We fit out research laboratories, and one customer needs a wheeled base with a robot arm. It will carry small objects between benches, among people, and researchers will alter it over the years.

1. Quantity: one a year.
2. Handle objects of up to 2 kg and 35 mm across, and set them down at any angle. Reach at least 650 mm from the arm's shoulder to its tool face.
3. The customer's own tools must fit the arm's end: ISO 9409-1-31.5-4-M5.
4. Travelling size: at most 720 mm wide, 1,000 mm long and 1,250 mm high. It must turn round within a 1,300 mm circle.
5. Mass: at most 120 kg, for the site's platform lift.
6. Indoors on hard floors, at 0.5 m/s or more, over 15 mm door sills and 1:12 ramps.
7. A 24 V system that runs three hours on a charge. Batteries must come out without taking the arm off.
8. It carries the customer's laser scanner: 155 wide, 156 deep, 185 high, 4.5 kg, with four M6 threads in its back at 124 x 132 mm. The scanner needs a free view over 180 degrees ahead, lower than 200 mm above the floor. It also carries two forward-looking cameras.
9. A person standing on either side must reach a stop between 0.9 and 1.2 m high. It stops wheels and arm, which then hold without power. One wiring fault must not defeat it.
10. Standing on a level floor, it must not tip with the loaded arm stretched any way.
11. Researchers must be able to add equipment and reach fuses and plugs with ordinary hand tools.
12. Cost: a middle-priced machine. Sound function comes before the lowest price, but there is no budget for luxury.

Processes and suppliers are open.

---

**What the site asks of the machine**

I size the loads for 110 kg. A 1:12 ramp then asks 110 x 9.81 / 12 = 90 N of push. Any angle at the bench means six arm axes. The hardest arm case is level and fully stretched with 2 kg in the fingers. The hardest cases for the base are a sill met at speed, the ends of a ramp, where the floor bends under it, and the loaded arm held out to one side.

**Where the driven wheels go**

Two driven wheels and free casters turn on the spot. With the drive axle at the tail, 400 mm further back, the scanner's nose would sweep a radius of 771 mm, a circle of 1,542 mm. That is too large. With the axle near the middle, the furthest point is a tail corner at 584 mm, a circle of 1,168 mm.

A middle axle needs casters at both ends, 650 mm apart. If all six wheels were rigid, the driven ones would hang about 13 mm clear at the foot of a ramp. So the casters carry the frame level, and each gearmotor rides on a sprung swing arm with about 19.5 mm of rise and 18 mm of drop. The spring presses with 255 N at 160 mm from the pivot, which is 146 N at the axle. Gearmotor and wheel add their own weight, and the pair of wheels carries about 505 N.

The wheelchair gearmotors give 200 W at 100 rpm, or 19 N m. The ramp asks 45 N x 0.175 m = 8 N m a wheel. The controller holds the speed to 0.6 m/s.

**A frame that can be altered**

A welded frame would need a fixture and machining after welding, all for one machine, and each new bracket would need new holes. I use sawn 30 mm slotted aluminium profile between two laser-cut 8 mm side plates. Its open slots take later equipment without new holes. Two 10 mm bulkheads carry a 12 mm deck for the arm.

The scanner hangs low at the nose on a folded 4 mm bracket with two slanted struts. Its sweep, about 140 mm up, passes over the caster forks (108 mm) and ahead of the caster arms. The cameras share a plate on the right front post; left and right are as seen from the front.

**Batteries as ballast**

Two sealed 12 V, 35 Ah lead batteries weigh 22 kg. A lithium pack would be lighter, but I want this weight 232 mm behind the axle. About the front casters' contact it gives 22.4 x 9.81 x 0.454 = 100 N m against tipping forward.

**Arm joints in two sizes**

Link lengths of 280, 250 and 195 mm give 725 mm to the tool face. With estimated masses, the shoulder carries (3 x 0.14 + 5 x 0.33 + 4 x 0.60 + 2 x 0.81) x 9.81 = 60 N m.

The large joint has a 0.63 N m motor and a 160:1 strain wave gear. At 70% efficiency that is 70 N m, with 140 N m at peak. The elbow needs about 25 N m, beyond the small joint, so waist, shoulder and elbow share the large one.

Large joints at the wrist too would add 0.93 kg each in bought parts alone. At 0.45, 0.53 and 0.68 m that is another 15 N m, and the shoulder would need 75. So the wrist has a small joint: 0.16 N m x 100 x 0.65 = 10.4 N m. The payload asks 2 x 9.81 x 0.28 = 5.5 N m there, and hand and gripper about 3.9. With the piece gripped 30 mm short, the 9.4 N m becomes 10.0, too near 10.4 for guessed masses.

The waist leans 24 degrees to the left, so it bears about 60 x sin 24 = 24 N m of the arm's weight.

Each joint is a cartridge, built and tried on the bench. A crossed roller bearing carries the link, so the gear sees torque only. In a large joint, six M4 screws of class 12.9 hold the gear's ring by friction: 6 x 6.2 kN x 0.15 x 0.0375 m = 209 N m. Dowels with 0.1 mm of play stop it in an overload. A spring-applied brake on each motor shaft holds the arm without power.

**Fingers for 2 kg**

A self-locking 1.2 N m servo turns a 20 mm pinion between two racks: 1.2 / 0.010 / 2 = 60 N each. I count on 40 N at the pads, so 2 kg needs a friction of 20 / (2 x 40) = 0.25. Gripped 30 mm off its centre of gravity it also twists the pads, which at their mean radius asks 0.59 / (80 x 0.013) = 0.57 by itself, and about 0.7 together with the weight. The fingers open to 40 mm.

**Making one of each**

One machine a year pays for no moulds or dies. Plates are laser-cut, and links are milled or turned from 6061. That asks for pockets open to one side and corners a cutter can reach. Round covers are sintered in PA12, which lets gland seats and screw bosses grow out of curved walls. Gearmotors, gears, motors, bearings, rear casters and tyres are bought.

**Leads outside the joints**

Leads cannot pass through the joints: the gears' bores are 11 and 6 mm, and the rotor shafts fill them. They run outside. A coiled 10 mm cable spans shoulder to elbow, and a thinner lead winds round forearm and hand, with plugs at wrist, hand and gripper. A box on the shoulder holds the arm's fuses and sockets, and its lid comes off with four screws.

**Stopping**

A portal at the tail holds a stop button on each side, just under 1.1 m up. Both lie in both channels of a safety relay. It cuts the drive power and the brakes' supply, so all eight brakes close. A separate hold-to-run button frees the arm's brakes so that it can be pushed aside.

**Assembly and service**

The frame comes first, then swing arms, casters, electronics, batteries, bulkheads, wheels and scanner. The turret is built on the bench together with its deck and lowered in whole, the arm follows link by link, and the portal and control panel go on last. Each battery lifts 10 mm with its strap and slides out over the tail.

**Check against the brief**

1. One a year: met; no piece needs its own mould or die.
2. Payload: by estimate the shoulder covers it, with 60 of 70 N m. The wrist isn't shown to: hand and gripper must be weighed, and lightened if they ask too much; to be tested. The pads hold 2 kg only within 30 mm of its centre of gravity, if their friction, to be measured, exceeds 0.7; else they must stand further apart. Opening 40 mm and reach 725 mm: met. Any angle: six axes, to be tested at the benches.
3. Tool face: the last hub has the 31.5 mm circle, four M5 threads, recess and open dowel hole. Two fits are missed: that hole is drawn 5.02 mm, over the 5.012 of 5 H7, and the hub's rim 39.96 mm, just under the 39.961 of 40 h8. They must be reamed and turned to those fits. The gripper, like both cheeks of the wrist, brings its own dowel: one pressed into the hub would keep off every tool without a hole for it.
4. Size: met. Width is 646 of 720 mm with the rear casters swung out, length 906 of 1,000, height 1,092 of 1,250, turning circle 1,168 of 1,300.
5. Mass: my budget is 95 kg, but the pieces add up to nearer 108. Under 120 by estimate; to be weighed.
6. Speed: met at 0.6 m/s. Ramp: 8 of 19 N m and 13 of 18 mm of drop suffice, with a grip of 90 / 445 = 0.2; to be tested. Sills: missed at full speed. At 0.2 m/s I estimate 390 MPa in the front caster stems against 750 at yield, but at 0.6 m/s they would reach yield. The robot must slow for sills, yet arrive rolling, because from rest the front casters ask more push than rated torque gives. For full speed the front casters must be sprung, so that they give only to a blow, and be tried on a sill; thicker stems alone would leave their bearings to be dented.
7. 24 V and battery removal: met. Three hours: to be tested. Three quarters of 840 Wh gives 210 W, of which about 96 W goes to electronics and arm brakes, the joints' boards, the wheel controller and all motors not counted; their draw must be worked out.
8. Scanner: met, 140 mm up of 200, with its axis 26 mm ahead of the caster arms. Two forward cameras: met.
9. Stop: height met at 1.09 m, reach at 190 mm either side of the middle. One wiring fault: missed behind the relay, where a short between two supplies in the arm's lead could hold its brakes open and the contactor closed. The relay must switch both poles of these brakes' supply, which takes another core, plugs with a pole more and a two-pole release button, and the contactor by a separate contact. To be worked out are a plug for nine cores and the places of longer sockets on the arm's boards. The circuit is to be tested with the wheels raised.
10. Tipping: by estimate the arm asks 108 N m backward of 212 held, 17 forward of 127, and 87 to the left of 106. To be tested, left side first. A safe margin is missed there: some 25 N more on the gripper would tip it. The lean sets 14 kg of loaded arm 112 mm and 11.5 kg of turret about 80 mm further left, which costs (14 x 0.112 + 11.5 x 0.08) x 9.81 = 24 N m. So the pedestal must stand upright, which brings the 87 down to 63. The hand then swings in line with the right battery, cross bar and portal beam; to be worked out are a folded pose and a way out of it that clear all three. A hard stop with the arm stretched forward can lift the rear casters, so it travels folded. The controller locks the wheels until it is, and keeps it folded while they turn.
11. Access: met for added equipment, the batteries and the arm's box. The main fuse and power board lie under the deck and are reached from the side, past the gearmotors; to be tested.
12. Cost: not costed; parts and machining must be quoted, and the buyer asked for a ceiling.

Still open: the arm's joints have no hard stops or output encoders. Limits lie in the controller, whose failure could wind a joint on until its leads tear, so hard stops must be added. After a crash each axis is checked at a pair of dimples.

Safety among people isn't shown: the scanner reports to the computer, not to the relay. Stopping distance and contact forces must be worked out, and a safety scanner or bumper added if they ask it.

**What holds up the release**

The changes asked for above are not yet in the model that follows. Stop wiring, pedestal, front casters, hard stops, tool face and safety among people all hold up its release.

design.py (build123d, millimetres) builds the pieces and their assembly, and ends with product, the parts list, where each made piece names the folder of its shop programs. Part 1 of 5:

FILE: design.py
"""Laboratory mobile manipulator: a wheelchair drive train under a profile frame, with a six-axis arm on a sloping pedestal and a portal at its tail."""

import math
from collections import defaultdict
from contextlib import contextmanager
from types import SimpleNamespace

from build123d import *


X, Y, Z = Vector(1, 0, 0), Vector(0, 1, 0), Vector(0, 0, 1)
UP = (Align.CENTER, Align.CENTER, Align.MIN)
DOWN = (Align.CENTER, Align.CENTER, Align.MAX)
SIDES = (-1, 1)


def ring(pcd, count, z=0.0, start=0.0):
    """Points evenly spaced on a bolt circle about Z."""
    angles = [math.radians(start + 360 * k / count) for k in range(count)]
    return [(pcd / 2 * math.cos(a), pcd / 2 * math.sin(a), z) for a in angles]


def grid(xs, ys, zs):
    """Every point with one of these x, y and z."""
    return [(x, y, z) for x in xs for y in ys for z in zs]


def both(value):
    return (-value, value)


# ---------------------------------------------------------------- threads and fits
PITCH = {2.5: 0.45, 3: 0.5, 4: 0.7, 5: 0.8, 6: 1.0, 8: 1.25, 20: 1.5}  # M20 is the thread of glands and lead sockets
M12_COARSE = 1.75
CLEAR = {2.5: 2.9, 3: 3.4, 4: 4.5, 5: 5.5, 6: 6.6, 8: 9.0}
SPOTFACE = {3: 6.2, 4: 8.0, 5: 9.5, 6: 11.0}
DRILL_POINT = 0.3  # height of a 118 degree point, in diameters
SLIP = 0.04  # a pilot is this much under its bore
EASY = 0.1  # and this much where the bore is milled
GRIP = 0.008  # interference of a bearing's tight ring (k5, N7)
ROTOR_GRIP = 0.004  # of a rotor bearing's inner ring: the middle of k5, which leaves the balls their clearance
BOND = 0.02  # play of a seat whose ring is bonded in
NIP = 0.03  # a face that clamps a crossed roller's ring stands this far proud; it is faced to suit the ring
DOWEL_FIT = 0.02  # dowel holes: under size where the pin stays, over size where it parts
PILOT_ZONE, DOWEL_ZONE = 0.03, 0.02  # positions of the pilots for a large gear, and of the dowel holes round them
LEAD_IN = 0.5
RUN_OUT = 1.5  # a blind thread runs this far past its screw
WITNESS_D, WITNESS_DEEP, WITNESS_IN = 2, 0.8, 3  # the dimples by which an axis is zeroed, and how far from their edge

# ---------------------------------------------------------------- frame: 30 series profile, slot 8
CELL = 30
SLOT = SimpleNamespace(mouth=8.2, lip=2.2, wide=16.5, straight=5, floor=8.5, deep=9)
CORE_D, CORE_THREAD = 6.8, 22
KEY_HOLE = 7.5  # a screw in a profile's core has its head in the next profile's slot, and is tightened through this
FRAME_W, FRAME_Z = 280, 135
POST_X, POST_YS, POST_L = FRAME_W / 2 - CELL / 2, (-195, 80), 265
POST_TOP = FRAME_Z + POST_L
RAIL_Y, RAIL_L = -215, 330
NOSE_BEAM_L = FRAME_W - 2 * CELL
FLOOR_BEAM_YS = (-150, 125, 340)
SIDE_T, SIDE_YS, SIDE_TOP, TAIL_TOP = 8, (-205, 370), 290, 210
SIDE_WINDOW, SIDE_WINDOW_R, SIDE_WINDOW_AT = (90, 46), 12, (-115, 245)
SIDE_OUT = FRAME_W / 2 + SIDE_T
NOSE_SCREWS = [(POST_YS[0], FRAME_Z + CELL * k) for k in (0.5, 1.5)]
BEAM_SCREWS = [(y + dy, FRAME_Z + CELL / 2) for y in FLOOR_BEAM_YS for dy in both(CELL / 2)]
POST_SCREWS = [(POST_YS[0], 270), (POST_YS[1], 210), (POST_YS[1], 270)]
FLOOR_T, FLOOR_Z, FLOOR_YS = 5, FRAME_Z + CELL, (-179, 370)
FLOOR_TOP = FLOOR_Z + FLOOR_T
FLOOR_SCREWS = [(x, FLOOR_BEAM_YS[0] - CELL / 2) for x in both(105)]
BULKHEAD_T, BULKHEAD_Z, BULKHEAD_TOP = 10, 280, 408
BULKHEAD_YS = [y + CELL / 2 for y in POST_YS]
BULKHEAD_SCREWS = [[(x, z) for x in both(POST_X) for z in zs] for zs in ((305, 380), (342, 380))]  # front and rear
BULKHEAD_PORTS = [(x, z) for x in both(100) for z in (308, 372)]
REAR_PORT = (92, 378)  # for the leads from the tail
DECK_T, DECK_W, DECK_SCREW_X = 12, 164, 66
DECK_CLIP, MAIN_LEAD_D = (74, -128), 9
DECK_TOP = BULKHEAD_TOP + DECK_T
DECK_SCREWS = [(x, y + BULKHEAD_T / 2) for x in both(DECK_SCREW_X) for y in BULKHEAD_YS]
FRONT_COVER, RATING_PLATE, RATING_PLATE_AT = (DECK_W, BULKHEAD_TOP - BULKHEAD_Z, 1), (42, 90, 1), (45, 330)  # on the front bulkhead
TIE = SimpleNamespace(y=-30, w=4.8, t=1.2)  # round the left top rail

# ---------------------------------------------------------------- portal
PORTAL_X, PORTAL_Y, BAR_Z = 250, 350, 400
UPRIGHT_L = 550
BAR_TOP = BAR_Z + CELL
PORTAL_BEAM_Z = BAR_TOP + UPRIGHT_L
CROSS_BAR_L, PORTAL_BEAM_L, TAIL_BAR_L, TAIL_BAR_Y = 544, 2 * PORTAL_X + CELL, 460, 520
BAR_SLOT_YS = (PORTAL_Y, PORTAL_Y + CELL, TAIL_BAR_Y)
BRACE_W, BRACE_REACH = 14, 94
TAIL_LEG_YS, TAIL_ARM_ZS, TAIL_CLIP = (275, 310), (320, 362), (330, 362)  # the side plates rise at the tail and reach back under both bars
ANGLE = SimpleNamespace(size=28, t=4, hole=18)  # corner bracket
COMPASS = SimpleNamespace(z=886, size=(52, 24, 33), ears=both(38))
FERRITE, FERRITE_AT = (16, 3, both(14)), (208, 325, 555)  # on the compass's lead
STOP_BOX = SimpleNamespace(x=190, size=(68, 68, 52), ears=both(44))  # one on each end of the portal's beam
SLOT_FLANGE_T = 4
# The control panel lies on both bars, with IEC 60947-5-1 holes for 22 mm units
PANEL_T, PANEL_W, PANEL_D, PANEL_NOTCH, PANEL_UNIT_L = 3, 170, 22.3, (3.2, 24.1), 45
PANEL_UNITS = dict(zip(("Key switch", "Charge socket", "Reset button", "Brake release button"), grid(both(40), (425, 475), [BAR_TOP + PANEL_T])))
PANEL_SCREWS = grid(both(70), BAR_SLOT_YS[1:], [BAR_TOP])

# ---------------------------------------------------------------- wheels
TYRE_D, TYRE_W, TRACK, TREAD_PITCHES = 350, 64, 540, 48
AXLE_Z = TYRE_D / 2
RIM_D, RIM_FLANGE_D, RIM_HALF, RIM_WEB, RIM_WALL = 203, 224, 26, 5, 4  # 8 inch wheelchair rim
RIM_PCD, RIM_BOLTS, RIM_WINDOW_PCD, RIM_WINDOW_D = 62, 5, 136, 46
HUB_D, HUB_ZS, HUB_FLANGE_D, HUB_FLANGE_T = 40, (-25, 15), 80, 12
AXLE_D, KEY_W, KEY_L, KEYWAY_TO = 17, 5, 28, 10.8  # DIN 6885 key 5 x 5
GEARMOTOR_X = SIDE_OUT + 6  # its inner face swings clear of the side plate
AXLE_REACH = TRACK / 2 - GEARMOTOR_X  # from that face to the middle of the tyre
GEARBOX = SimpleNamespace(w=110, below=50, above=60, t=80)
DRIVE_MOTOR = SimpleNamespace(d=78, top=160, cap_d=72, cap=22)

# The frame stands level on four rigid casters. Each gearmotor rides on a sprung swing arm, so that its wheel follows a 15 mm sill, or the 13 mm at each end of a 1:12 ramp
SWING = SimpleNamespace(w=55, t=18, l=280, nose=42, play=0.5)  # l: from the axle back to the pivot
BUSH = SimpleNamespace(d=24, l=20, flange=28, flange_t=2)  # ISO 2795
SWING_X, PIVOT_Z = SIDE_OUT + SWING.play + BUSH.flange_t + SWING.w / 2, AXLE_Z - GEARBOX.below - SWING.t
PIVOT_D, PIVOT_L, PIVOT_LUG, PIVOT_WASHER = 20, 2 * (2 * SWING_X - SIDE_OUT), 22, (28, 9, 3)
GEARMOTOR_SCREWS, GEARMOTOR_DOWELS = grid(both(14), both(30), [0]), grid([0], both(30), [0])  # in its foot, from under the axle
DIAMOND = SimpleNamespace(h=5, land=1, across=5, shank=4, shank_l=6)  # the rear one of these dowels is a diamond pin
SPRING = SimpleNamespace(wire=4, d=40, coils=11, free=160, fitted=110, y=120, sink=3)  # 5.1 N/mm, 255 N as fitted
SPRING_Z = PIVOT_Z + SWING.t - SPRING.sink
SPRING_BLOCK, SPRING_BLOCK_SCREWS = SimpleNamespace(w=54, l=50, h=25, z=SPRING_Z + SPRING.fitted), both(13)
STOP_POST = SimpleNamespace(d=20, l=98, collar=(31, 8))
STOP_BOLT = SimpleNamespace(d=10, l=40, thread=13, head=(16, 7), washer=(20, 10.5, 2), hole=14)  # ISO 7379

CASTER_D, CASTER_W, CASTER_TRAIL, CASTER_X = 100, 42, 28, 182
CASTER_YS = (-250, 400)
FORK_T, FORK_R, FORK_IN, FORK_TOP, FORK_YS, FORK_EYE = 4, 4, 50, 108, (-20, 26), 10
STEM_D, STEM_FOOT_D, STEM_COLLAR = 12, 28, 16
CASTER_HEAD = SimpleNamespace(half=20, h=36, lower=3.5, upper=25)
CIRCLIP = SimpleNamespace(groove=29.4, width=1.3, t=1.2, bore=23.6)  # DIN 472 28 x 1.2, under the lower bearing
CASTER_SLEEVE = SimpleNamespace(d=16, play=0.3, relief=2)  # between the swivel's inner rings
CASTER_ARM_W, CASTER_ARM_L, CASTER_KNEE, CASTER_ARM_ZS = 38, 150, 85, (46, 78)
CASTER_ARM_Z = FORK_TOP + STEM_COLLAR
CASTER_BOLTS, CASTER_BOLT_Z = (100, 135), 62
CASTER_PAD_T = CASTER_X - CASTER_ARM_W / 2 - SIDE_OUT
REAR_CASTER = SimpleNamespace(x=245, h=FRAME_Z, head_d=54, race_z=122, stud=50)
TAIL_BLOCK, TAIL_SCREWS = SimpleNamespace(w=120, l=60, h=30), both(20)

# ---------------------------------------------------------------- scanner, struts and cameras
SCANNER = SimpleNamespace(w=155, deep=156, h=185, z=85, bow=14, foot=14, brow=115, eye=82)  # SICK LMS 200 pattern
SCANNER_SCREWS = grid(both(62), [0], (28, 160))
WINDOW_SCREW, DIRT_SENSOR = (28, -34, SCANNER.foot + 8), (63, -10, SCANNER.foot + 14)  # on each side of the scanner's window, from its axis
BRACKET_T, BRACKET_R, BRACKET_W, BRACKET_ZS, BRACKET_REACH = 4, 4, 190, (100, 275), 108
BRACKET_Y = POST_YS[0] - CELL / 2
BRACKET_SCREW_X = 86
BRACKET_SCREWS = [(x, z) for x in both(BRACKET_SCREW_X) for _, z in NOSE_SCREWS]
STRUT_W, STRUT_T, STRUT_LOW, STRUT_HIGH = 16, 5, (12, 338), (101, POST_TOP + 1.5 * CELL)
STRUT_L = math.dist(STRUT_LOW, STRUT_HIGH)
HANGER_W, HANGER_DEEP, HANGER_H, HANGER_EYE = 16, 32, 122, 106
HANGER_Y = BRACKET_Y - STRUT_T
TOP_BEAM_Y = HANGER_Y - HANGER_DEEP - CELL
LUG_W, LUG_L, LUG_H, LUG_SCREW = 18, 34, 20, 25
CAMERA = SimpleNamespace(w=50, deep=56, front=-225, zs=(318, 450), lens_d=46, lens_l=58)
CAMERA_PLATE_T, CAMERA_PLATE_YS, CAMERA_PLATE_ZS, CAMERA_PLATE_SCREWS = 8, (-226, -166), (292, 477), (358, 386)
CAMERA_SCREWS = [(CAMERA.deep / 2 + dy, dz) for dy, dz in ((-15, -15), (15, 15))]

# ---------------------------------------------------------------- supply and control
BATTERY = SimpleNamespace(w=130, l=195, h=165, y=232.5, post=(42, 78), post_w=14, post_h=12)  # U1 size, 12 V 35 Ah
STRAP_W, STRAP_T, STRAP_R = 30, 2, 2
FOAM_L, FOAM_TOP, FOAM_END = 140, 4, 10  # gaps under the strap, in which foam is squeezed by a third
FOAM_PAD_L, FOAM_SIDE = 25, FRAME_W / 2 - BATTERY.w  # a short pad steadies each battery's side with 10 N, so that it lifts with little more than its weight
BATTERY_X = BATTERY.w / 2
STRAP_YS = (FLOOR_BEAM_YS[1] - CELL / 2, FLOOR_BEAM_YS[2] + CELL / 2)
STRAP_HAT = (BATTERY.l / 2 + FOAM_END, BATTERY.h - FLOOR_T + FOAM_TOP, STRAP_YS[1] - BATTERY.y + 10)  # leg, top and the foot's end
TERMINAL_FUSE = SimpleNamespace(w=24, h=26)  # on each battery's plus post
# The isolator hangs on the rear bulkhead, and both battery leads cross that in glands beside it; all three leave a driver's way to the straps' screws.
BATTERY_LEAD_D, BATTERY_LEAD_Z, BATTERY_GLAND_XS = 7, 376, (11, 45)
ISOLATOR = SimpleNamespace(x=-33, size=(48, 48, 30), grip=22, holes=[(-17, -17), (17, 17)], ports=both(10))
# Flanged units on the floor: middle, body size, cooling fins, sockets on top, and the two screws from the middle.
COMPUTER = SimpleNamespace(at=(-62, -52), size=(120, 150, 62), fins=11, ports=7, ears=[(0, -83), (0, 83)])
WHEEL_DRIVER = SimpleNamespace(at=(66, -118), size=(100, 76, 38), fins=9, ports=8, ears=[(-57, 0), (57, 0)])
CONTACTOR = SimpleNamespace(at=(-72, 62), size=(44, 40, 58), fins=0, ports=3, ears=[(-30, 0), (30, 0)])
MAIN_FUSE = SimpleNamespace(at=(10, 72), size=(52, 24, 26), fins=0, ports=2, ears=[(-34, 0), (34, 0)])
SAFETY_RELAY = SimpleNamespace(at=(66, 45), size=(99, 22.5, 114), fins=0, ports=4, ears=[(-57, 0), (57, 0)])
FLOOR_UNITS = {"Computer": COMPUTER, "Wheel controller": WHEEL_DRIVER, "Contactor": CONTACTOR, "Main fuse": MAIN_FUSE, "Safety relay": SAFETY_RELAY}
EAR_T, BOARD_T = 3, 1.6
HUB_CARD, HUB_HOLES = (100, 60), grid(both(45), both(25), [0])
POWER_CARD, POWER_HOLES = (100, 100), grid(both(45), both(45), [0]) + [(0, 0, 0)]
POWER_BOARD_AT, CLINCH_D = (66, -23), 4.2


# ---------------------------------------------------------------- arm joints
def joint_size(**sizes):
    """A joint cartridge, with its levels worked out. The output face is z = 0 and the motor lies toward -z."""
    j = SimpleNamespace(**sizes)
    j.nose_z = -4
    j.roller_z = j.nose_z - j.retainer_t
    j.case_z = j.roller_z + 2
    j.clamp_z = j.roller_z - j.roller[2]
    j.seat_z = j.clamp_z - j.clamp_t  # the face that bears on the link, and the foot of the flexspline
    j.spline_z = j.seat_z - j.cup_l
    j.motor_z = j.spline_z - j.spline_t
    j.front_z = j.motor_z - j.front_wall
    j.stator_z = j.front_z - j.ball[2] - 1
    j.shield_z = j.stator_z - j.stator[2] - j.stator_gap
    j.rear_z = j.shield_z + 2
    j.brake_z = j.rear_z - j.ball[2] - j.lip
    j.standoff_z = j.brake_z - (j.brake[1] if j.board_on_brake else 0)
    j.board_z = j.standoff_z - j.standoff
    j.tail_z = j.board_z + 3
    j.rotor_z = j.stator_z - (j.stator[2] - j.rotor_l) / 2
    j.wave_z = j.spline_z + j.wave_hub
    j.rear_seat = j.ball[1] + (-GRIP if j.located else BOND)
    j.cup_pins = ring(j.cup_pcd, 3, j.seat_z - j.boss[1]) if j.pinned else []
    j.spline_pins = ring(j.stack_pcd, 3, j.spline_z) if j.pinned else []
    return j


# Size 25 strain wave set, 60 x 90 x 13 crossed roller, ISO 9409-1-50-4-M6 output face: waist, shoulder and elbow.
# The waist sits on its retainer's face, so the heads of the retainer's own screws lie 0.4 under it (DIN 974-1).
LARGE = joint_size(
    name="Large", ratio=160, hub=70, face_pcd=50, face_m=6, face_thread=11, recess=(31.5, 5), dowel=(6, 12, 7),
    flange=116, body=92, mount_pcd=104, mount_m=5, mount_l=30, retainer_l=12, retainer_sink=5.4, retainer_t=10, seal=(78, 5), roller=(60, 90, 13), race=73, shoulder=82,
    clamp_t=4, cup=63, cup_l=24, boss=(40, 6, 20), cup_pcd=30, cup_m=6, cup_screw=20,
    spline=85, spline_t=10, pilot=(67, 3), stack_pcd=75, stack_m=4, stack_l=75, wave_hub=5, wave_bore=11, wave_m=4, lock_washer=(14.2, 1),
    ball_name="6001", ball=(12, 28, 8), ball_ring=17.1, lip_d=23, lip=3, front_wall=4, stator_gap=5, stator=(60, 34, 28), rotor_bore=16, rotor_l=18,
    tail_d=11, flat=1.0, brake=(56, 16), brake_pcd=46, brake_m=3, brake_l=25, brake_flat=20, standoff=8, board_on_brake=True, pinned=True, located=True,
    lead_r=24.5, sleeve=(7, 5.5), wire=2.2, magnet_name="Encoder magnet", magnet=(6, 2.5))
# Size 14 strain wave set, 30 x 55 x 10 crossed roller, ISO 9409-1-31.5-4-M5 output face: the three wrist axes.
SMALL = joint_size(
    name="Small", ratio=100, hub=40, face_pcd=31.5, face_m=5, face_thread=8.5, recess=(20, 4), dowel=(5, 10, 6),
    flange=72, body=54, mount_pcd=63, mount_m=3, mount_l=25, retainer_l=10, retainer_sink=3, retainer_t=8, seal=(47, 4), roller=(30, 55, 10), race=41, shoulder=48,
    clamp_t=3, cup=36, cup_l=17, boss=(23, 3, 11), cup_pcd=17, cup_m=4, cup_screw=12,
    spline=50, spline_t=6, pilot=(38, 2), stack_pcd=44, stack_m=3, stack_l=50, wave_hub=2, wave_bore=6, wave_m=3, lock_washer=(8.2, 0.6),
    ball_name="688", ball=(8, 16, 5), ball_ring=10.6, lip_d=13, lip=2, front_wall=3, stator_gap=4, stator=(38, 22, 20), rotor_bore=10, rotor_l=14,
    tail_d=7, flat=0.5, brake=(36, 12), brake_pcd=29, brake_m=2.5, brake_l=16, brake_flat=12, standoff=18, board_on_brake=False, pinned=False, located=False,
    lead_r=14.5, sleeve=(5, 3.7), wire=1.5, magnet_name="Small encoder magnet", magnet=(4, 2))
CUP_PIN, SPLINE_PIN = (5, 16, 6), (4, 12, 6)  # dowels of a pinned gear: diameter, length, and how deep they are pressed in
GEAR_PIN_ROOM = 0.1  # play of each dowel in flexspline and circular spline, which their pilots alone centre
WAVE_GAP, WAVE_T = 0.7, 0.2  # the wave washer that preloads a rotor's bearings
# A large gear pulls and pushes its wave generator with up to 112 N, so both rings of its rear bearing are located both ways.
# A small gear does so with up to 36 N, and its rear bearing is bonded into the end shield with retaining compound.
BEARING_PLATE = SimpleNamespace(d=44, bore=24, t=2, pcd=37, sink=3)
SHAFT_CLIP = SimpleNamespace(groove=11.5, width=1.1, t=1, d=15, land=2.5)  # DIN 471 12 x 1
SOCKET = 2  # depth of a link's recess over the output hub
SERVO_BOARD_D, SERVO_BOARD_PCD = 52, 44
# The keyed sockets of the three boards.
SERVO_SOCKETS = {"a": (1.3, -18.4), "b": (1.3, 18.4), "motor": (-13.3, 3), "brake": (-15.5, -5.4)}
MOTOR_PITCH, BRAKE_PITCH, BRAKE_WIRE_D = 3.5, 2, 1.3  # MR30 and JST PH
HUB_SOCKETS = {"supply": (20, -18), "signals": (38, -12), "capacitor": (31, 14), "waist": (14, 14), "shoulder": (-4, 14), "elbow": (-22, 14), "wrist": (-29, -17), "display": (-38, 14)}
POWER_SOCKETS = {"battery": (-5, -38), "charge": (-42, -2), "key": (-29, -2), "buttons": (-40, 20), "relay": (-29, 41), "coil": (-11, 41), "scanner": (3, 41), "computer": (24, 41),
                 "arm": (38, -14), "arm signals": (38, 3)}
SOCKET_H, PLUG_H, POWER_PLUG_H = 9, 19, 26  # from a board's underside: to the socket, and to the back of a mated Micro-Fit and XT60 plug

# ---------------------------------------------------------------- arm: pose and links
LEAN, WAIST, SHOULDER, ELBOW, ROLL, WRIST = 24, 12, 66, 110, -45, -20
ARM_Y, FOOT_H = -80, 39
PAYLOAD_KG = 2  # in the fingers, beyond the gripper's own mass
SHOULDER_Z, UPPER_ARM_L = 275, 280
FOREARM_L, HAND_L = 250, 195
PEDESTAL = SimpleNamespace(w=92, front=-98, back=75, h=32, slope=48, grip=8)
PEDESTAL_SCREWS = grid(both(30), both(62), [0])
NECK_D, NECK_BORE, NECK_L, NECK_DOWELS = 90, 62, 65, grid([0], both(38), [0])
WAIST_PLATE = SimpleNamespace(w=134, r=27, z=55, t=16)
WAIST_CLOCK, PITCH_CLOCK, FLANGE_CLOCK = -45, 60, 90  # cartridges are turned so that their plugs stand free
COLUMN = SimpleNamespace(w=128, r=24, z=WAIST_PLATE.z + WAIST_PLATE.t, h=134)
COLUMN_SCREWS = [(x, y) for x in both(49) for y in both(49)]
NAME_PLATE, NAME_PLATE_Z = (78, 40, 1), 130
WALL, BOX_IN, BOX_HALF, BOX_TOP, BOX_R = 12, 73, 68, 108, 8  # the shoulder box, from the shoulder axis
BOX_OUT, BOX_FOOT = BOX_IN + WALL, COLUMN.z + COLUMN.h - SHOULDER_Z
FLOOR_EDGE_YS, FLOOR_DOWEL_YS, RIB_EDGE_YS, RIB_Z = both(52), both(36), both(35), BOX_TOP - 1 - WALL / 2
COVER_T, COVER_X, COVER_ZS, HOOD_TOP_Y = 2, BOX_IN + WALL / 2, (-40, 58), 55
WINDOW, WINDOW_Z = (94, 37), 31
JUNCTION = SimpleNamespace(w=136, h=112, deep=52, z=-48)
JUNCTION_SEAM, INSERT_D, INSERT_L = 46, 4, 6  # where its lid lies on it, and the lid's threaded inserts
JUNCTION_GLAND = Pos(JUNCTION.w / 2, -12, 32) * Rot(0, 90, 0)
JUNCTION_SCREWS = [(x, z) for x in both(60) for z in both(48)]
HUB_BOARD_Z, HOOD_PORT, PORT_D = -55, (-42, -11), 26
DRUM_D, LEFT_CAP_L, LEFT_CAP_PCD, SHELL = 134, 88, 116, 3
LEFT_PORT, COIL_GLAND = (-8, 38), (86, -8)
LEFT_GLAND = Pos(-DRUM_D / 2, 0, 52) * Rot(0, -90, 0)
HUB_X = BOX_OUT - LARGE.seat_z  # output faces of shoulder and elbow
ARM = SimpleNamespace(t=32, root=128, end=104, w=84, floor=13, web=5, rim=12, blend=12, cap=42)
ARM_BAYS, ARM_LID_FROM = ((62, 144), (150, 232)), 76
ARM_LID_SCREWS = [(x, y) for x in (88, 147, 206) for y in both(37)] + [(UPPER_ARM_L + x, y) for x, y, _ in ring(92, 6) if x > -40]
ELBOW_D, ELBOW_BORE, ELBOW_END, ELBOW_FLAT, ELBOW_WAY = 130, 98, -122, 53, (46.5, 18)
FOREARM_Z, FOREARM_FLANGE, FOREARM_FLANGE_T, FOREARM_BOLT, FOREARM_PILOT = -82, 76, 8, 31, 62
FOREARM_X = HUB_X + FOREARM_Z
DOME_H, DOME_R, DOME_PCD = 63, 40, 112  # its height clears the plugs and their leads
DOME_GLAND = Rot(0, 0, 148) * Pos(ELBOW_D / 2 - DOME_R, 0, DOME_H - DOME_R) * Rot(0, 80, 0) * Pos(0, 0, DOME_R)
CLIP_OUT, CLIP_ZS = X.rotate(Axis.Z, 240), (-100, -50)
COIL = SimpleNamespace(wire=10, d=46, turns=6.5, phase=180, start=(-132, 26, 110), end=(-100, -88, -152))  # from the shoulder box to the elbow drum
TUBE_D, WRIST_RISE, WRIST_R, WRIST_T = SMALL.flange, 50, 42, 12
FOREARM_TUBE_L = FOREARM_L - WRIST_RISE + SMALL.seat_z - ELBOW_FLAT
FOREARM_CLIP_Z = 39
WRIST_HALF, WRIST_CHEEK_X, WRIST_CHEEK_T, REBATE = 30, 21, 10, 1
WRIST_HUB_X = WRIST_CHEEK_X + WRIST_CHEEK_T - SMALL.seat_z
WRIST_COVER = SimpleNamespace(d=62, l=123, flange=79, socket_z=106, screws=ring(72, 2, 0, 60) + ring(72, 2, 0, 120), lid_screws=ring(52, 2, 0, 90))
HAND_HALF, HAND_Z, HAND_T, HAND_SINK, HAND_ROOM = 38, 46, 27, 1.5, 53
HAND_EDGE_SCREWS = [(y, HAND_T / 2 + z) for y in both(26) for z in both(7)]
HAND_PORTS = grid([-HAND_HALF], both(16), [HAND_T / 2])
HAND_TUBE_Z = HAND_Z + HAND_T - HAND_SINK
HAND_TUBE_L = HAND_L + SMALL.seat_z - HAND_TUBE_Z
# A joint's lead has eight cores: four of 0.25 mm2, and four of 0.75 to the large joints or of 0.34 to the wrist. Inside a link it has no sheath.
THIN_LEAD_D, THIN_CORES_D, THICK_CORES_D, SPIRAL_R = 6, 4, 5, 47
GLAND = SimpleNamespace(m=20, thread=8, flats=24, h=22, hole=20.4, pocket=24.4)  # glands and lead sockets; a finished plug passes their holes
PLUG = SimpleNamespace(d=18, axis=25, tail=36, m=16, pitch=0.75, reach=14, cover_turns=(57, 180), hand_turns=(-90, 60), gripper_turn=-50)  # angled plugs, IEC 61076-2-106, and where their tails point

# ---------------------------------------------------------------- gripper
GRIPPER = SimpleNamespace(l=96, w=50, floor=5, h=46, guide=17, rack_h=10, stroke=20, open=20, tip=103)
GRIPPER_SCREWS = [(x, y) for x in both(43.5) for y in both(21)]
SERVO = SimpleNamespace(xs=(-13, 35), w=28, h=34, shaft=6, shaft_l=16, screws=(18, 31), pilot=24, pilot_l=3)  # its pilot centres the pinion between the racks
MODULE, PINION_TEETH, BACKLASH, PRESSURE = 1, 20, 0.1, math.radians(20)
PINION_R = MODULE * PINION_TEETH / 2
RACK_XS, RACK_BACK, RACK_GAPS = (-8, 38), 19, range(-2, 9)
FINGER_SCREWS, FINGER_Y, TONGUE_W, PAD_T = (26, 33), 15, 7, 2
GUIDE_TOP = GRIPPER.h + GRIPPER.guide
GRIPPER_PORT, PINION_HUB_D, SET_SCREW_Z = (-26, -GRIPPER.w / 2, 20), 16, GRIPPER.h + SERVO.pilot_l + 3
GRIP_Z, VEE_W, PAD_L, PAD_PITCH = GRIPPER.tip - 18, 10, 12, 23  # each finger has a V-groove between two pads


# ================================================================ features
def turned(*corners, mode=Mode.ADD):
    """Revolves a half section about Z. A corner is (diameter, z) or (diameter, z, chamfer)."""
    section = []
    for before, (d, z, *chamfer_size), after in zip((corners[-1], *corners), corners, (*corners[1:], corners[0])):
        here = Vector(d / 2, z)
        section += [here + (Vector(o[0] / 2, o[1]) - here).normalized() * chamfer_size[0] for o in (before, after)] if chamfer_size else [here]
    with BuildSketch(Plane.XZ) as half:
        Polygon(*section, align=None)
    revolve(half.sketch, Axis.Z, mode=mode)


def mouths(points, out):
    return Locations(*[Location(Plane(p, z_dir=out)) for p in points])


def drilled(points, out, d, depth):
    """Plain holes or round pockets that open toward out."""
    with mouths(points, out):
        Cylinder(d / 2, depth, align=DOWN, mode=Mode.SUBTRACT)


def pointed(points, out, d, depth):
    """Blind holes that end in the drill's point."""
    drilled(points, out, d, depth)
    with mouths([Vector(p) - out * depth for p in points], -out):
        Cone(d / 2, 0, DRILL_POINT * d, align=UP, mode=Mode.SUBTRACT)


def tapped(points, out, m, depth):
    """Blind threads, with two pitches of core hole below them."""
    pointed(points, out, round(m - PITCH[m], 1), depth + 2 * PITCH[m])
    drilled(points, out, m, depth)


def reamed(points, out, d, depth):
    pointed(points, out, round(d - 0.2, 1), depth + 1)
    drilled(points, out, d, depth)


def sunk(points, out, m, depth, head):
    """Clearance holes, counterbored for cap screws."""
    drilled(points, out, CLEAR[m], depth)
    drilled(points, out, SPOTFACE[m], head)


def recessed(point, out, d, depth):
    """A pilot bore with its lead-in."""
    drilled([point], out, d, depth)
    with mouths([point], out):
        Cone(d / 2 - LEAD_IN, d / 2 + LEAD_IN, 2 * LEAD_IN, align=DOWN, mode=Mode.SUBTRACT)


def witness(point, out):
    """One of two dimples that stand side by side when an axis is at zero."""
    pointed([point], out, WITNESS_D, WITNESS_DEEP)


def block(xs, ys, zs, mode=Mode.ADD):
    with Locations((min(xs), min(ys), min(zs))):
        Box(*(abs(b - a) for a, b in (xs, ys, zs)), align=Align.MIN, mode=mode)


def pad(xs, ys, zs, radius, mode=Mode.ADD):
    """A block or pocket with its upright corners rounded."""
    with BuildSketch(Plane.XY.offset(min(zs))) as outline, Locations((sum(xs) / 2, sum(ys) / 2)):
        RectangleRounded(abs(xs[1] - xs[0]), abs(ys[1] - ys[0]), radius)
    extrude(outline.sketch, abs(zs[1] - zs[0]), mode=mode)


def hexagon(flats, zs, mode=Mode.ADD, plane=Plane.XY):
    with BuildSketch(plane.offset(min(zs))) as sketch:
        RegularPolygon(flats / 2, 6, major_radius=False)
    extrude(sketch.sketch, abs(zs[1] - zs[0]), mode=mode)


def rods(points, out, d, length):
    with mouths(points, out):
        Cylinder(d / 2, length, align=UP)


def outline(plane, *corners):
    """A closed sketch through corners (u, v) or (u, v, radius)."""
    with BuildSketch(plane) as sketch:
        Polygon(*[c[:2] for c in corners], align=None)
        for u, v, *radius in corners:
            if radius:
                fillet(sketch.vertices().sort_by_distance((u, v, 0))[0], radius[0])
    return sketch.sketch


def face_screws(j, z=0.0, x=0.0):
    return [(x + px, py, z) for px, py, _ in ring(j.face_pcd, 4, start=45)]


def mount_screws(j, z):
    return ring(j.mount_pcd, 6, z, 30)


def hub_socket(j, z, thick, x=0.0):
    """What a link has where it is bolted to an output hub below it: recess, four holes and the dowel's hole."""
    recessed((x, 0, z), -Z, j.hub, SOCKET)
    drilled(face_screws(j, z, x), -Z, CLEAR[j.face_m], thick)
    drilled([(x + j.face_pcd / 2, 0, z)], -Z, j.dowel[0] + (-DOWEL_FIT if j is SMALL else DOWEL_FIT), thick)  # a small joint's dowel stays in the link


def cartridge_seat(j, z):
    """The threads in a link for a cartridge's flange."""
    tapped(mount_screws(j, z), Z, j.mount_m, j.mount_l - (j.nose_z - j.mount_m - j.seat_z) + RUN_OUT)


# ================================================================ frame
def profile_section(cells):
    """30 x 30 or 30 x 60 slotted profile; the long side lies along Y."""
    cores = [(0, CELL * (k - (cells - 1) / 2)) for k in range(cells)]
    half = [(SLOT.mouth / 2, 0), (SLOT.mouth / 2, -SLOT.lip), (SLOT.wide / 2, -SLOT.lip), (SLOT.wide / 2, -SLOT.straight), (SLOT.floor / 2, -SLOT.deep)]
    slots = [Pos(s * CELL / 2, y) * Rot(0, 0, -90 * s) for _, y in cores for s in SIDES] + [Pos(0, s * CELL * cells / 2) * Rot(0, 0, 90 - 90 * s) for s in SIDES]
    with BuildSketch() as section:
        RectangleRounded(CELL, CELL * cells, 2)
        with Locations(*slots):
            Polygon(*half[::-1], *[(-x, y) for x, y in half], align=None, mode=Mode.SUBTRACT)
        with Locations(*cores):
            Circle(CORE_D / 2, mode=Mode.SUBTRACT)
        with GridLocations(CELL - 7, CELL * cells - 7, 2, 2):
            Circle(1.6, mode=Mode.SUBTRACT)
        if cells == 2:
            quarter = [(12.8, 4.5), (8.7, 4.5), (4.2, 9)]
            upper = quarter + [(-x, y) for x, y in quarter[::-1]]
            Polygon(*upper, *[(-x, -y) for x, y in upper], align=None, mode=Mode.SUBTRACT)
    return section.sketch


def make_post():
    with BuildPart() as post:
        extrude(profile_section(1), POST_L)
        drilled([(0, 0, POST_L)], Z, 8, CORE_THREAD)
        drilled([(CELL / 2, 0, z - FRAME_Z) for _, z in NOSE_SCREWS], X, CLEAR[8], CELL)
    return post.part


def make_rail():
    with BuildPart() as rail:
        extrude(profile_section(2), RAIL_L)
        drilled([(0, CELL, y - RAIL_Y) for y in POST_YS], Y, KEY_HOLE, 2 * CELL)
    return rail.part


def make_beam(length):
    with BuildPart() as beam:
        extrude(profile_section(2), length)
        for z, out in ((0, -Z), (length, Z)):
            drilled(grid([0], both(CELL / 2), [z]), out, 8, CORE_THREAD)
    return beam.part


def make_top_beam():
    with BuildPart() as beam:
        extrude(profile_section(2), BRACKET_W)
    return beam.part


def make_upright():
    with BuildPart() as upright:
        extrude(profile_section(1), UPRIGHT_L)
        for z, out in ((0, -Z), (UPRIGHT_L, Z)):
            drilled([(0, 0, z)], out, 8, CORE_THREAD)
    return upright.part


def upright_bolts(cells, length):
    """Where the key for the uprights' screws crosses a bar."""
    return [(CELL / 2, CELL * (1 - cells) / 2, length / 2 + x) for x in both(PORTAL_X)]


def make_portal_bar(cells, length):
    """The cross bar under the uprights, or the beam on them."""
    with BuildPart() as bar:
        extrude(profile_section(cells), length)
        drilled(upright_bolts(cells, length), X, KEY_HOLE, CELL)
    return bar.part


def make_tail_bar():
    with BuildPart() as bar:
        extrude(profile_section(1), TAIL_BAR_L)
    return bar.part


def make_control_panel():
    notch_w, notch_over = PANEL_NOTCH
    with BuildPart() as panel:
        pad(both(PANEL_W / 2), (BAR_SLOT_YS[1] - 12, TAIL_BAR_Y + 12), (BAR_TOP, BAR_TOP + PANEL_T), 6)
        drilled(PANEL_SCREWS, -Z, CLEAR[6], PANEL_T)
        for x, y, z in PANEL_UNITS.values():
            drilled([(x, y, z)], Z, PANEL_D, PANEL_T)
            block((x - notch_w / 2, x + notch_w / 2), (y, y + notch_over - PANEL_D / 2), (BAR_TOP, z), Mode.SUBTRACT)
    return panel.part


def caster_bolts():
    """Where caster arm and tail block are bolted to a side plate, as (y, z)."""
    return [(CASTER_YS[0] + reach, CASTER_ARM_Z + CASTER_BOLT_Z) for reach in CASTER_BOLTS] + [(CASTER_YS[1] + y, REAR_CASTER.h + TAIL_BLOCK.h / 2) for y in TAIL_SCREWS]


def spring_block_bolts():
    return [(SPRING.y + y, SPRING_BLOCK.z + SPRING_BLOCK.h / 2) for y in SPRING_BLOCK_SCREWS]


def make_side_plate():
    (front, back), end, heel_y, lug_z = SIDE_YS, TAIL_BAR_Y + CELL / 2, CASTER_YS[1] + TAIL_BLOCK.l / 2 + 4, PIVOT_Z - PIVOT_LUG
    lug = [(SWING.l - 55, FRAME_Z, 12), (SWING.l - 15, lug_z, 16), (SWING.l + 15, lug_z, 16), (SWING.l + 55, FRAME_Z, 12)]
    heel = [(heel_y, FRAME_Z, 4), (heel_y, FLOOR_TOP, 10), (back, TAIL_TOP + CELL, 25)]
    tail = [(back, TAIL_ARM_ZS[0], 20), (end, TAIL_ARM_ZS[1], 4), (end, BAR_Z, 4), (TAIL_LEG_YS[1], BAR_Z, 4), (TAIL_LEG_YS[0], TAIL_TOP, 25)]
    with BuildPart() as plate:
        extrude(outline(Plane.YZ, (front, FRAME_Z, 4), *lug, *heel, *tail, (200, TAIL_TOP, 30), (110, SIDE_TOP, 20), (front, SIDE_TOP, 4)), SIDE_T)
        with BuildSketch(Plane.YZ), Locations(SIDE_WINDOW_AT):
            RectangleRounded(*SIDE_WINDOW, SIDE_WINDOW_R)
        extrude(amount=SIDE_T, mode=Mode.SUBTRACT)
        bolts = NOSE_SCREWS + BEAM_SCREWS + caster_bolts() + spring_block_bolts()
        drilled([(0, y, z) for y, z in bolts], -X, CLEAR[8], SIDE_T)
        drilled([(0, y, z) for y, z in POST_SCREWS], -X, CLEAR[6], SIDE_T)
        drilled(grid([0], BAR_SLOT_YS, [BAR_Z - ANGLE.hole]), -X, 6, SIDE_T)
        drilled([(0, *TAIL_CLIP)], -X, 5, SIDE_T)
        drilled([(0, SWING.l, PIVOT_Z)], -X, PIVOT_D + DOWEL_FIT, SIDE_T)
        drilled([(SIDE_T / 2, SWING.l, lug_z)], -Z, 4, PIVOT_LUG)  # the pivot shaft's set screw
    return plate.part


def strap_screws():
    return [(x, y) for x in both(BATTERY_X) for y in STRAP_YS]


def make_floor():
    half = FRAME_W / 2 - 1
    with BuildPart() as floor:
        pad(both(half), FLOOR_YS, (0, FLOOR_T), 3)
        pad(both(BATTERY.w + 2), [BATTERY.y + v for v in both(BATTERY.l / 2 + 2)], (0, FLOOR_T), 3, Mode.SUBTRACT)
        for side in SIDES:
            pad((side * (half - CELL), side * (half + CELL)), [POST_YS[1] + v for v in both(CELL / 2 + 1)], (0, FLOOR_T), 2, Mode.SUBTRACT)
        drilled(FLOOR_SCREWS + strap_screws(), -Z, CLEAR[6], FLOOR_T)
        drilled([(u.at[0] + x, u.at[1] + y) for u in FLOOR_UNITS.values() for x, y in u.ears], -Z, 5, FLOOR_T)
        drilled([(POWER_BOARD_AT[0] + x, POWER_BOARD_AT[1] + y) for x, y, _ in POWER_HOLES], -Z, 3, FLOOR_T)
    return floor.part


def make_bulkhead(rear):
    """The plate behind each pair of posts that carries the deck. The rear one is."""
    half, inner, under = FRAME_W / 2, FRAME_W / 2 - CELL - 1, POST_TOP - 1
    right = [(half, BULKHEAD_Z, 3), (half, under, 2), (inner, under, 2), (inner, BULKHEAD_TOP, 2)]
    with BuildPart() as plate:
        extrude(outline(Plane.XZ, *right, *[(-x, z, r) for x, z, r in right[::-1]]), BULKHEAD_T, dir=Y)
        drilled([(x, 0, z) for x, z in BULKHEAD_SCREWS[rear]], -Y, CLEAR[6], BULKHEAD_T)
        if rear:
            drilled(grid(both(REAR_PORT[0]), [0], [REAR_PORT[1]]), -Y, PORT_D, BULKHEAD_T)
            drilled(grid(BATTERY_GLAND_XS, [0], [BATTERY_LEAD_Z]), -Y, GLAND.m, BULKHEAD_T)  # M20 x 1.5 glands
            drilled([(ISOLATOR.x - x, 0, BATTERY_LEAD_Z + z) for x, z in ISOLATOR.holes], -Y, 4, BULKHEAD_T)
            extrude(outline(Plane.XZ, (-85, 296, 12), (85, 296, 12), (85, 342, 12), (-85, 342, 12)), BULKHEAD_T, dir=Y, mode=Mode.SUBTRACT)
        else:
            drilled([(x, 0, z) for x, z in BULKHEAD_PORTS], -Y, 11, BULKHEAD_T)
        tapped(grid(both(DECK_SCREW_X), [BULKHEAD_T / 2], [BULKHEAD_TOP]), Z, 6, 12)
    return plate.part


def make_deck():
    with BuildPart() as deck:
        pad(both(DECK_W / 2), (BULKHEAD_YS[0] - 2, BULKHEAD_YS[1] + BULKHEAD_T + 2), (0, DECK_T), 3)
        sunk([(x, y, DECK_T) for x, y in DECK_SCREWS], Z, 6, DECK_T, 6)
        drilled([(x, ARM_Y + y) for x, y, _ in PEDESTAL_SCREWS], -Z, CLEAR[8], DECK_T)
        drilled([DECK_CLIP], -Z, 5, DECK_T)
    return deck.part


def make_battery_strap():
    """A hat that holds one battery down. Its origin is under the battery's middle, on the floor."""
    leg, top, foot = STRAP_HAT
    t, r = STRAP_T, STRAP_R
    under = [(foot, 0), (leg, 0, r + t), (leg, top, r)]
    over = [(leg + t, top + t, r + t), (leg + t, t, r), (foot, t)]
    mirrored = lambda corners: [(-c[0], *c[1:]) for c in corners[::-1]]
    with BuildPart() as strap:
        extrude(outline(Plane.YZ, *under, *mirrored(under), *mirrored(over), *over), STRAP_W / 2, both=True)
        drilled([(0, y - BATTERY.y) for y in STRAP_YS], -Z, CLEAR[6], t)
    return strap.part


# ================================================================ scanner mount and camera plate
def make_scanner_bracket():
    (low, high), t, r = BRACKET_ZS, BRACKET_T, BRACKET_R
    with BuildPart() as bracket:
        extrude(outline(Plane.YZ, (0, low), (0, high, r + t), (-BRACKET_REACH, high), (-BRACKET_REACH, high - t), (-t, high - t, r), (-t, low)), BRACKET_W / 2, both=True)
        drilled([(x, 0, z) for x, z in BRACKET_SCREWS] + [(x, 0, SCANNER.z + z) for x, _, z in SCANNER_SCREWS], Y, CLEAR[6], t)
        drilled(grid(both(BRACKET_SCREW_X), [TOP_BEAM_Y - CELL / 2 - BRACKET_Y], [high]), Z, CLEAR[6], t)
    return bracket.part


def make_hanger():
    with BuildPart() as hanger:
        block(both(HANGER_W / 2), (-HANGER_DEEP, 0), (0, HANGER_H))
        drilled(grid([0], [0], (CELL / 2, STRUT_LOW[1] - BRACKET_ZS[1], HANGER_EYE)), Y, CLEAR[6], HANGER_DEEP)
    return hanger.part


def make_strut(length=STRUT_L, width=STRUT_W):
    with BuildPart() as strut:
        with BuildSketch():
            SlotCenterToCenter(length, width)
            with GridLocations(length, 0, 2, 1):
                Circle(CLEAR[6] / 2, mode=Mode.SUBTRACT)
        extrude(amount=STRUT_T)
    return strut.part


def make_corner_brace():
    return make_strut(math.hypot(BRACE_REACH, BRACE_REACH), BRACE_W)


def make_strut_lug():
    with BuildPart() as lug:
        block(both(LUG_W / 2), (0, LUG_L), both(LUG_H / 2))
        tapped([(0, 0, 0)], -Y, 6, 13)
        drilled([(LUG_W / 2, LUG_SCREW, 0)], X, CLEAR[6], LUG_W)
    return lug.part


def camera_screws():
    return [(0, CAMERA.front + y, z + dz) for z in CAMERA.zs for y, dz in CAMERA_SCREWS]


def make_camera_plate():
    with BuildPart() as plate:
        with BuildSketch(Plane.YZ), Locations((sum(CAMERA_PLATE_YS) / 2, sum(CAMERA_PLATE_ZS) / 2)):
            RectangleRounded(CAMERA_PLATE_YS[1] - CAMERA_PLATE_YS[0], CAMERA_PLATE_ZS[1] - CAMERA_PLATE_ZS[0], 4)
        extrude(amount=CAMERA_PLATE_T)
        drilled(grid([0], [POST_YS[0]], CAMERA_PLATE_SCREWS), -X, CLEAR[6], CAMERA_PLATE_T)
        sunk(camera_screws(), -X, 4, CAMERA_PLATE_T, 4.5)
    return plate.part


# ================================================================ wheels and casters
def make_wheel_hub():
    (inner, outer), seat = HUB_ZS, HUB_D - SLIP
    back = -RIM_WEB - HUB_FLANGE_T
    with BuildPart() as hub:
        turned((AXLE_D, inner, LEAD_IN), (HUB_D, inner, 1), (HUB_D, back), (HUB_FLANGE_D, back, 1), (HUB_FLANGE_D, -RIM_WEB, LEAD_IN), (seat, -RIM_WEB), (seat, outer, 1), (AXLE_D, outer, LEAD_IN))
        block((0, KEYWAY_TO), both(KEY_W / 2), HUB_ZS, Mode.SUBTRACT)
        drilled(ring(RIM_PCD, RIM_BOLTS, -RIM_WEB), Z, 8, HUB_FLANGE_T)
    return hub.part

def make_rim_half():
    inside, lip = RIM_D - 2 * RIM_WALL, RIM_HALF - RIM_WALL
    with BuildPart() as rim:
        turned((HUB_D, 0, LEAD_IN), (RIM_D, 0, 1), (RIM_D, lip), (RIM_FLANGE_D, lip, 1), (RIM_FLANGE_D, RIM_HALF, 1), (inside, RIM_HALF, 1), (inside, RIM_WEB, 2), (HUB_D, RIM_WEB, LEAD_IN))
        drilled(ring(RIM_PCD, RIM_BOLTS), -Z, CLEAR[8], RIM_WEB)
        drilled(ring(RIM_WINDOW_PCD, RIM_BOLTS, 0, 180), -Z, RIM_WINDOW_D, RIM_WEB)
    return rim.part


def on_swing_arm(points):
    """Places in a gearmotor's foot, from the swing arm's pivot."""
    return [(x, y - SWING.l, SWING.t) for x, y, _ in points]


def on_gearmotor(points):
    """The same places in the gearmotor's own frame."""
    return [(y, -GEARBOX.below, SWING_X - GEARMOTOR_X + x) for x, y, _ in points]


def make_swing_arm():
    """Its origin is in the middle of its pivot, and it reaches toward -Y."""
    s, nose, spring = SWING, -SWING.l - SWING.nose, (0, SPRING.y - SWING.l, SWING.t)
    with BuildPart() as arm:
        extrude(outline(Plane.YZ, (nose, 0, 3), (-40, 0, 20), (-12, -s.t, 12), (s.t, -s.t, 16), (s.t, s.t, 16), (nose, s.t, 3)), s.w / 2, both=True)
        for side in SIDES:
            recessed((side * s.w / 2, 0, 0), X * side, BUSH.d, s.w)
        drilled([spring], Z, SPRING.d + 1, SPRING.sink)
        drilled([spring], Z, STOP_BOLT.hole, s.t)
        drilled(on_swing_arm(GEARMOTOR_SCREWS), Z, CLEAR[8], s.t)
        front_pin, rear_pin = on_swing_arm(GEARMOTOR_DOWELS)
        reamed([front_pin], Z, LARGE.dowel[0] - DOWEL_FIT, LARGE.dowel[2])
        reamed([rear_pin], Z, DIAMOND.shank - DOWEL_FIT, DIAMOND.shank_l + 1)
    return arm.part


def make_pivot_shaft():
    with BuildPart() as shaft:
        turned((0, -PIVOT_L / 2), (PIVOT_D, -PIVOT_L / 2, 1), (PIVOT_D, PIVOT_L / 2, 1), (0, PIVOT_L / 2))
        for side in SIDES:
            tapped([(0, 0, side * PIVOT_L / 2)], Z * side, 8, 19)
    return shaft.part


def make_spring_block():
    """Its origin is under the middle of the face that lies on the side plate."""
    b = SPRING_BLOCK
    with BuildPart() as seat:
        block((0, b.w), both(b.l / 2), (0, b.h))
        drilled([(SWING_X - SIDE_OUT, 0, b.h)], Z, CLEAR[8], b.h)
        tapped(grid([0], SPRING_BLOCK_SCREWS, [b.h / 2]), -X, 8, 19)
    return seat.part


def make_stop_post():
    """Hangs in the spring and guides it. Its foot stops the swing arm's rise, and the bolt in its foot the drop."""
    p, (collar, collar_l) = STOP_POST, STOP_POST.collar
    with BuildPart() as post:
        turned((0, -p.l), (p.d, -p.l, LEAD_IN), (p.d, -collar_l), (collar, -collar_l, 2), (collar, 0, LEAD_IN), (0, 0))
        tapped([(0, 0, 0)], Z, 8, 17)
        tapped([(0, 0, -p.l)], -Z, 8, STOP_BOLT.thread + 2)
    return post.part


def swing_range():
    """The angles at which a swing arm meets the foot of its post, and the washer under it."""
    reach, foot, floor = SWING.l - SPRING.y, SPRING_BLOCK.z - STOP_POST.l - PIVOT_Z, SPRING_Z - PIVOT_Z
    edge, (washer, _, washer_t) = reach + STOP_POST.d / 2 - LEAD_IN, STOP_BOLT.washer
    rise, drop = math.atan2(foot, edge) - math.asin(floor / math.hypot(edge, foot)), math.atan2(STOP_BOLT.l - washer_t - foot, reach + washer / 2)
    return [-round(math.degrees(rise), 2), round(math.degrees(drop), 2)]


def make_wheel_spring():
    with BuildPart() as spring:
        Cylinder(SPRING.d / 2, SPRING.fitted, align=UP)
        drilled([(0, 0, 0)], -Z, SPRING.d - 2 * SPRING.wire, SPRING.fitted)
    return spring.part


def make_caster_arm():
    """Its origin is on the swivel axis, under the head; the arm rises toward +Y."""
    head, (low, high), (_, seat, wide) = CASTER_HEAD, CASTER_ARM_ZS, LARGE.ball
    with BuildPart() as arm:
        extrude(outline(Plane.YZ, (-head.half, 0, 2), (head.half + 6, 0, 10), (CASTER_KNEE + 6, low, 12), (CASTER_ARM_L, low, 4), (CASTER_ARM_L, high, 4),
                        (CASTER_KNEE - 6, high, 20), (head.half, head.h, 12), (-head.half, head.h, 4)), CASTER_ARM_W / 2, both=True)
        drilled([(0, 0, 0)], -Z, LARGE.lip_d, head.h)
        recessed((0, 0, 0), -Z, seat - GRIP, head.upper + wide)
        drilled([(0, 0, head.lower)], Z, CIRCLIP.groove, CIRCLIP.width)
        drilled(grid([CASTER_ARM_W / 2], CASTER_BOLTS, [CASTER_BOLT_Z]), X, CLEAR[8], CASTER_ARM_W)
    return arm.part


def make_caster_spacer():
    """Stands between the outer rings of a swivel's two bearings."""
    outside, low, high = LARGE.ball[1] - EASY, CASTER_HEAD.lower + LARGE.ball[2], CASTER_HEAD.upper
    with BuildPart() as spacer:
        turned((LARGE.lip_d, low, 0.3), (outside, low, 0.3), (outside, high, 0.3), (LARGE.lip_d, high, 0.3))
    return spacer.part


def make_caster_sleeve():
    """Stands between a swivel's inner rings, so that an anvil on the upper one backs both as the stem is pressed in. Its collar centres it in the spacer until then."""
    s, low, high = CASTER_SLEEVE, CASTER_HEAD.lower + LARGE.ball[2], CASTER_HEAD.upper
    bore, collar = STEM_D + s.play, LARGE.lip_d - 2 * s.play
    with BuildPart() as sleeve:
        turned((bore, low, 0.3), (s.d, low), (s.d, low + s.relief), (collar, low + s.relief, LEAD_IN), (collar, high - s.relief, LEAD_IN), (s.d, high - s.relief), (s.d, high), (bore, high, 0.3))
    return sleeve.part


def make_caster_pad():
    with BuildPart() as spacer:
        with BuildSketch(Plane.YZ), Locations((sum(CASTER_BOLTS) / 2, CASTER_BOLT_Z)):
            RectangleRounded(CASTER_BOLTS[1] - CASTER_BOLTS[0] + 28, CASTER_ARM_ZS[1] - CASTER_ARM_ZS[0] - 2, 4)
        extrude(amount=CASTER_PAD_T / 2, both=True)
        drilled(grid([CASTER_PAD_T / 2], CASTER_BOLTS, [CASTER_BOLT_Z]), X, CLEAR[8], CASTER_PAD_T)
    return spacer.part


def make_tail_block():
    """Carries a rear caster. Its origin is under the middle of the face that lies on the side plate."""
    b = TAIL_BLOCK
    with BuildPart() as tail:
        block((0, b.w), both(b.l / 2), (0, b.h))
        drilled([(REAR_CASTER.x - SIDE_OUT, 0, b.h)], Z, 12.5, b.h)
        tapped(grid([0], TAIL_SCREWS, [b.h / 2]), -X, 8, 14)
    return tail.part


def make_caster_stem():
    top, seat = CASTER_HEAD.upper + LARGE.ball[2], STEM_D + GRIP
    with BuildPart() as stem:
        turned((8, -STEM_COLLAR), (STEM_FOOT_D, -STEM_COLLAR, LEAD_IN), (STEM_FOOT_D, -2, LEAD_IN), (16, -2), (16, CASTER_HEAD.lower), (seat, CASTER_HEAD.lower), (seat, top, LEAD_IN), (8, top))
    return stem.part


def make_caster_fork():
    """Its origin is on the swivel axis, on top of the crown; the wheel trails toward +Y."""
    (front, back), t, r, drop = FORK_YS, FORK_T, FORK_R, FORK_TOP - CASTER_D / 2
    inner, outer = FORK_IN / 2, FORK_IN / 2 + FORK_T
    with BuildSketch(Plane.YZ) as leg:
        Polygon((front, 0), (front, -14), (CASTER_TRAIL - FORK_EYE, -drop), (CASTER_TRAIL + FORK_EYE, -drop), (back, -14), (back, 0), align=None)
        with Locations((CASTER_TRAIL, -drop)):
            Circle(FORK_EYE)
    with BuildPart() as fork:
        extrude(outline(Plane.XZ, (outer, -100), (outer, 0, r + t), (-outer, 0, r + t), (-outer, -100), (-inner, -100), (-inner, -t, r), (inner, -t, r), (inner, -100)), 50, both=True)
        extrude(leg.sketch, outer, both=True, mode=Mode.INTERSECT)
        drilled([(0, 0, 0)], Z, 8.4, t)
        drilled([(outer, CASTER_TRAIL, -drop)], X, 8.4, 2 * outer)
    return fork.part


# ================================================================ joint cartridges
def make_output_hub(j):
    seat, pilot, (recess, sink), (pin, _, pin_in) = j.roller[0] + GRIP, j.boss[2] - SLIP, j.recess, j.dowel
    end = j.seat_z - j.boss[1] + 0.5
    with BuildPart() as hub:
        turned((0, -sink), (recess, -sink), (recess, 0, LEAD_IN), (j.hub - SLIP, 0, LEAD_IN), (j.hub - SLIP, j.roller_z - NIP, LEAD_IN), (seat, j.roller_z - NIP),
               (seat, j.clamp_z, LEAD_IN), (pilot, j.clamp_z), (pilot, end, LEAD_IN), (0, end))
        tapped(face_screws(j), Z, j.face_m, j.face_thread)
        reamed([(j.face_pcd / 2, 0, 0)], Z, pin + (DOWEL_FIT if j is SMALL else -DOWEL_FIT), pin_in)  # open in a small hub, for a tool's own dowel
        tapped(ring(j.cup_pcd, 6, j.clamp_z, 30), -Z, j.cup_m, j.cup_screw - j.clamp_t - j.boss[1] + RUN_OUT)
        if j.pinned:
            reamed([(x, y, j.clamp_z) for x, y, _ in j.cup_pins], -Z, CUP_PIN[0] - DOWEL_FIT, CUP_PIN[2])
    return hub.part


def make_retainer(j):
    """Clamps the crossed roller's outer ring and holds the lip seal."""
    (seal, seal_t), spigot, lip = j.seal, j.roller[1] - SLIP, j.hub + 2
    with BuildPart() as retainer:
        turned((seal, j.nose_z, LEAD_IN), (j.flange - EASY, j.nose_z, LEAD_IN), (j.flange - EASY, j.case_z), (spigot, j.case_z), (spigot, j.roller_z - NIP, LEAD_IN),
               (j.shoulder, j.roller_z - NIP), (j.shoulder, j.roller_z + 1.5), (lip, j.roller_z + 1.5), (lip, j.nose_z - seal_t), (seal, j.nose_z - seal_t))
        sunk(mount_screws(j, j.nose_z), Z, j.mount_m, j.retainer_t, j.mount_m)
        sunk(ring(j.mount_pcd, 3, j.nose_z), Z, j.mount_m, j.retainer_t, j.retainer_sink)
        if j is SMALL:
            witness(((EASY - j.flange) / 2, 0, j.nose_z - WITNESS_IN), -X)
    return retainer.part


def make_gear_case(j):
    body, bore, room = j.body - EASY, j.pilot[0], j.seat_z - 1
    with BuildPart() as case:
        turned((j.roller[1], j.case_z, LEAD_IN), (j.flange - EASY, j.case_z), (j.flange - EASY, j.seat_z, LEAD_IN), (body, j.seat_z), (body, j.spline_z, LEAD_IN),
               (bore, j.spline_z, LEAD_IN), (bore, room), (j.shoulder, room), (j.shoulder, j.clamp_z), (j.roller[1], j.clamp_z))
        drilled(mount_screws(j, j.case_z), Z, CLEAR[j.mount_m], j.case_z - j.seat_z)
        tapped(ring(j.mount_pcd, 3, j.case_z), Z, j.mount_m, j.retainer_l - (j.nose_z - j.retainer_sink - j.case_z) + RUN_OUT)
        tapped(ring(j.stack_pcd, 6, j.spline_z, 30), -Z, j.stack_m, j.stack_l - (j.spline_z - j.brake_z) + RUN_OUT)
        if j.pinned:
            reamed(j.spline_pins, -Z, SPLINE_PIN[0] - DOWEL_FIT, SPLINE_PIN[2])
    return case.part


def make_clamp_disc(j):
    """Lies between hub and flexspline, and clamps the crossed roller's inner ring."""
    rim, bore = j.pilot[0] - 1, j.boss[2]
    with BuildPart() as disc:
        turned((bore, j.clamp_z, LEAD_IN), (rim, j.clamp_z), (rim, j.seat_z, LEAD_IN), (bore, j.seat_z))
        drilled(ring(j.cup_pcd, 6, j.clamp_z, 30), Z, CLEAR[j.cup_m], j.clamp_t)
        if j.pinned:
            drilled(j.cup_pins, -Z, CUP_PIN[0] + DOWEL_FIT, CUP_PIN[1])
    return disc.part


def make_motor_housing(j):
    outside, rim, bore, ledge = j.body - 0.5, j.motor_z + j.pilot[1], j.stator[0] + SLIP, j.stator[0] - 4
    floor, relief = j.front_z - j.ball[2], j.motor_z - 1
    with BuildPart() as housing:
        turned((j.spline, rim, LEAD_IN), (outside, rim), (outside, j.shield_z, LEAD_IN), (bore, j.shield_z, LEAD_IN), (bore, j.stator_z), (ledge, j.stator_z), (ledge, floor),
               (j.ball[1], floor, LEAD_IN), (j.ball[1], j.front_z + WAVE_GAP), (j.lip_d, j.front_z + WAVE_GAP), (j.lip_d, relief), (j.pilot[0], relief), (j.pilot[0], j.motor_z), (j.spline, j.motor_z))
        drilled(ring(j.stack_pcd, 6, j.motor_z, 30), Z, CLEAR[j.stack_m], j.motor_z - j.shield_z)
    return housing.part
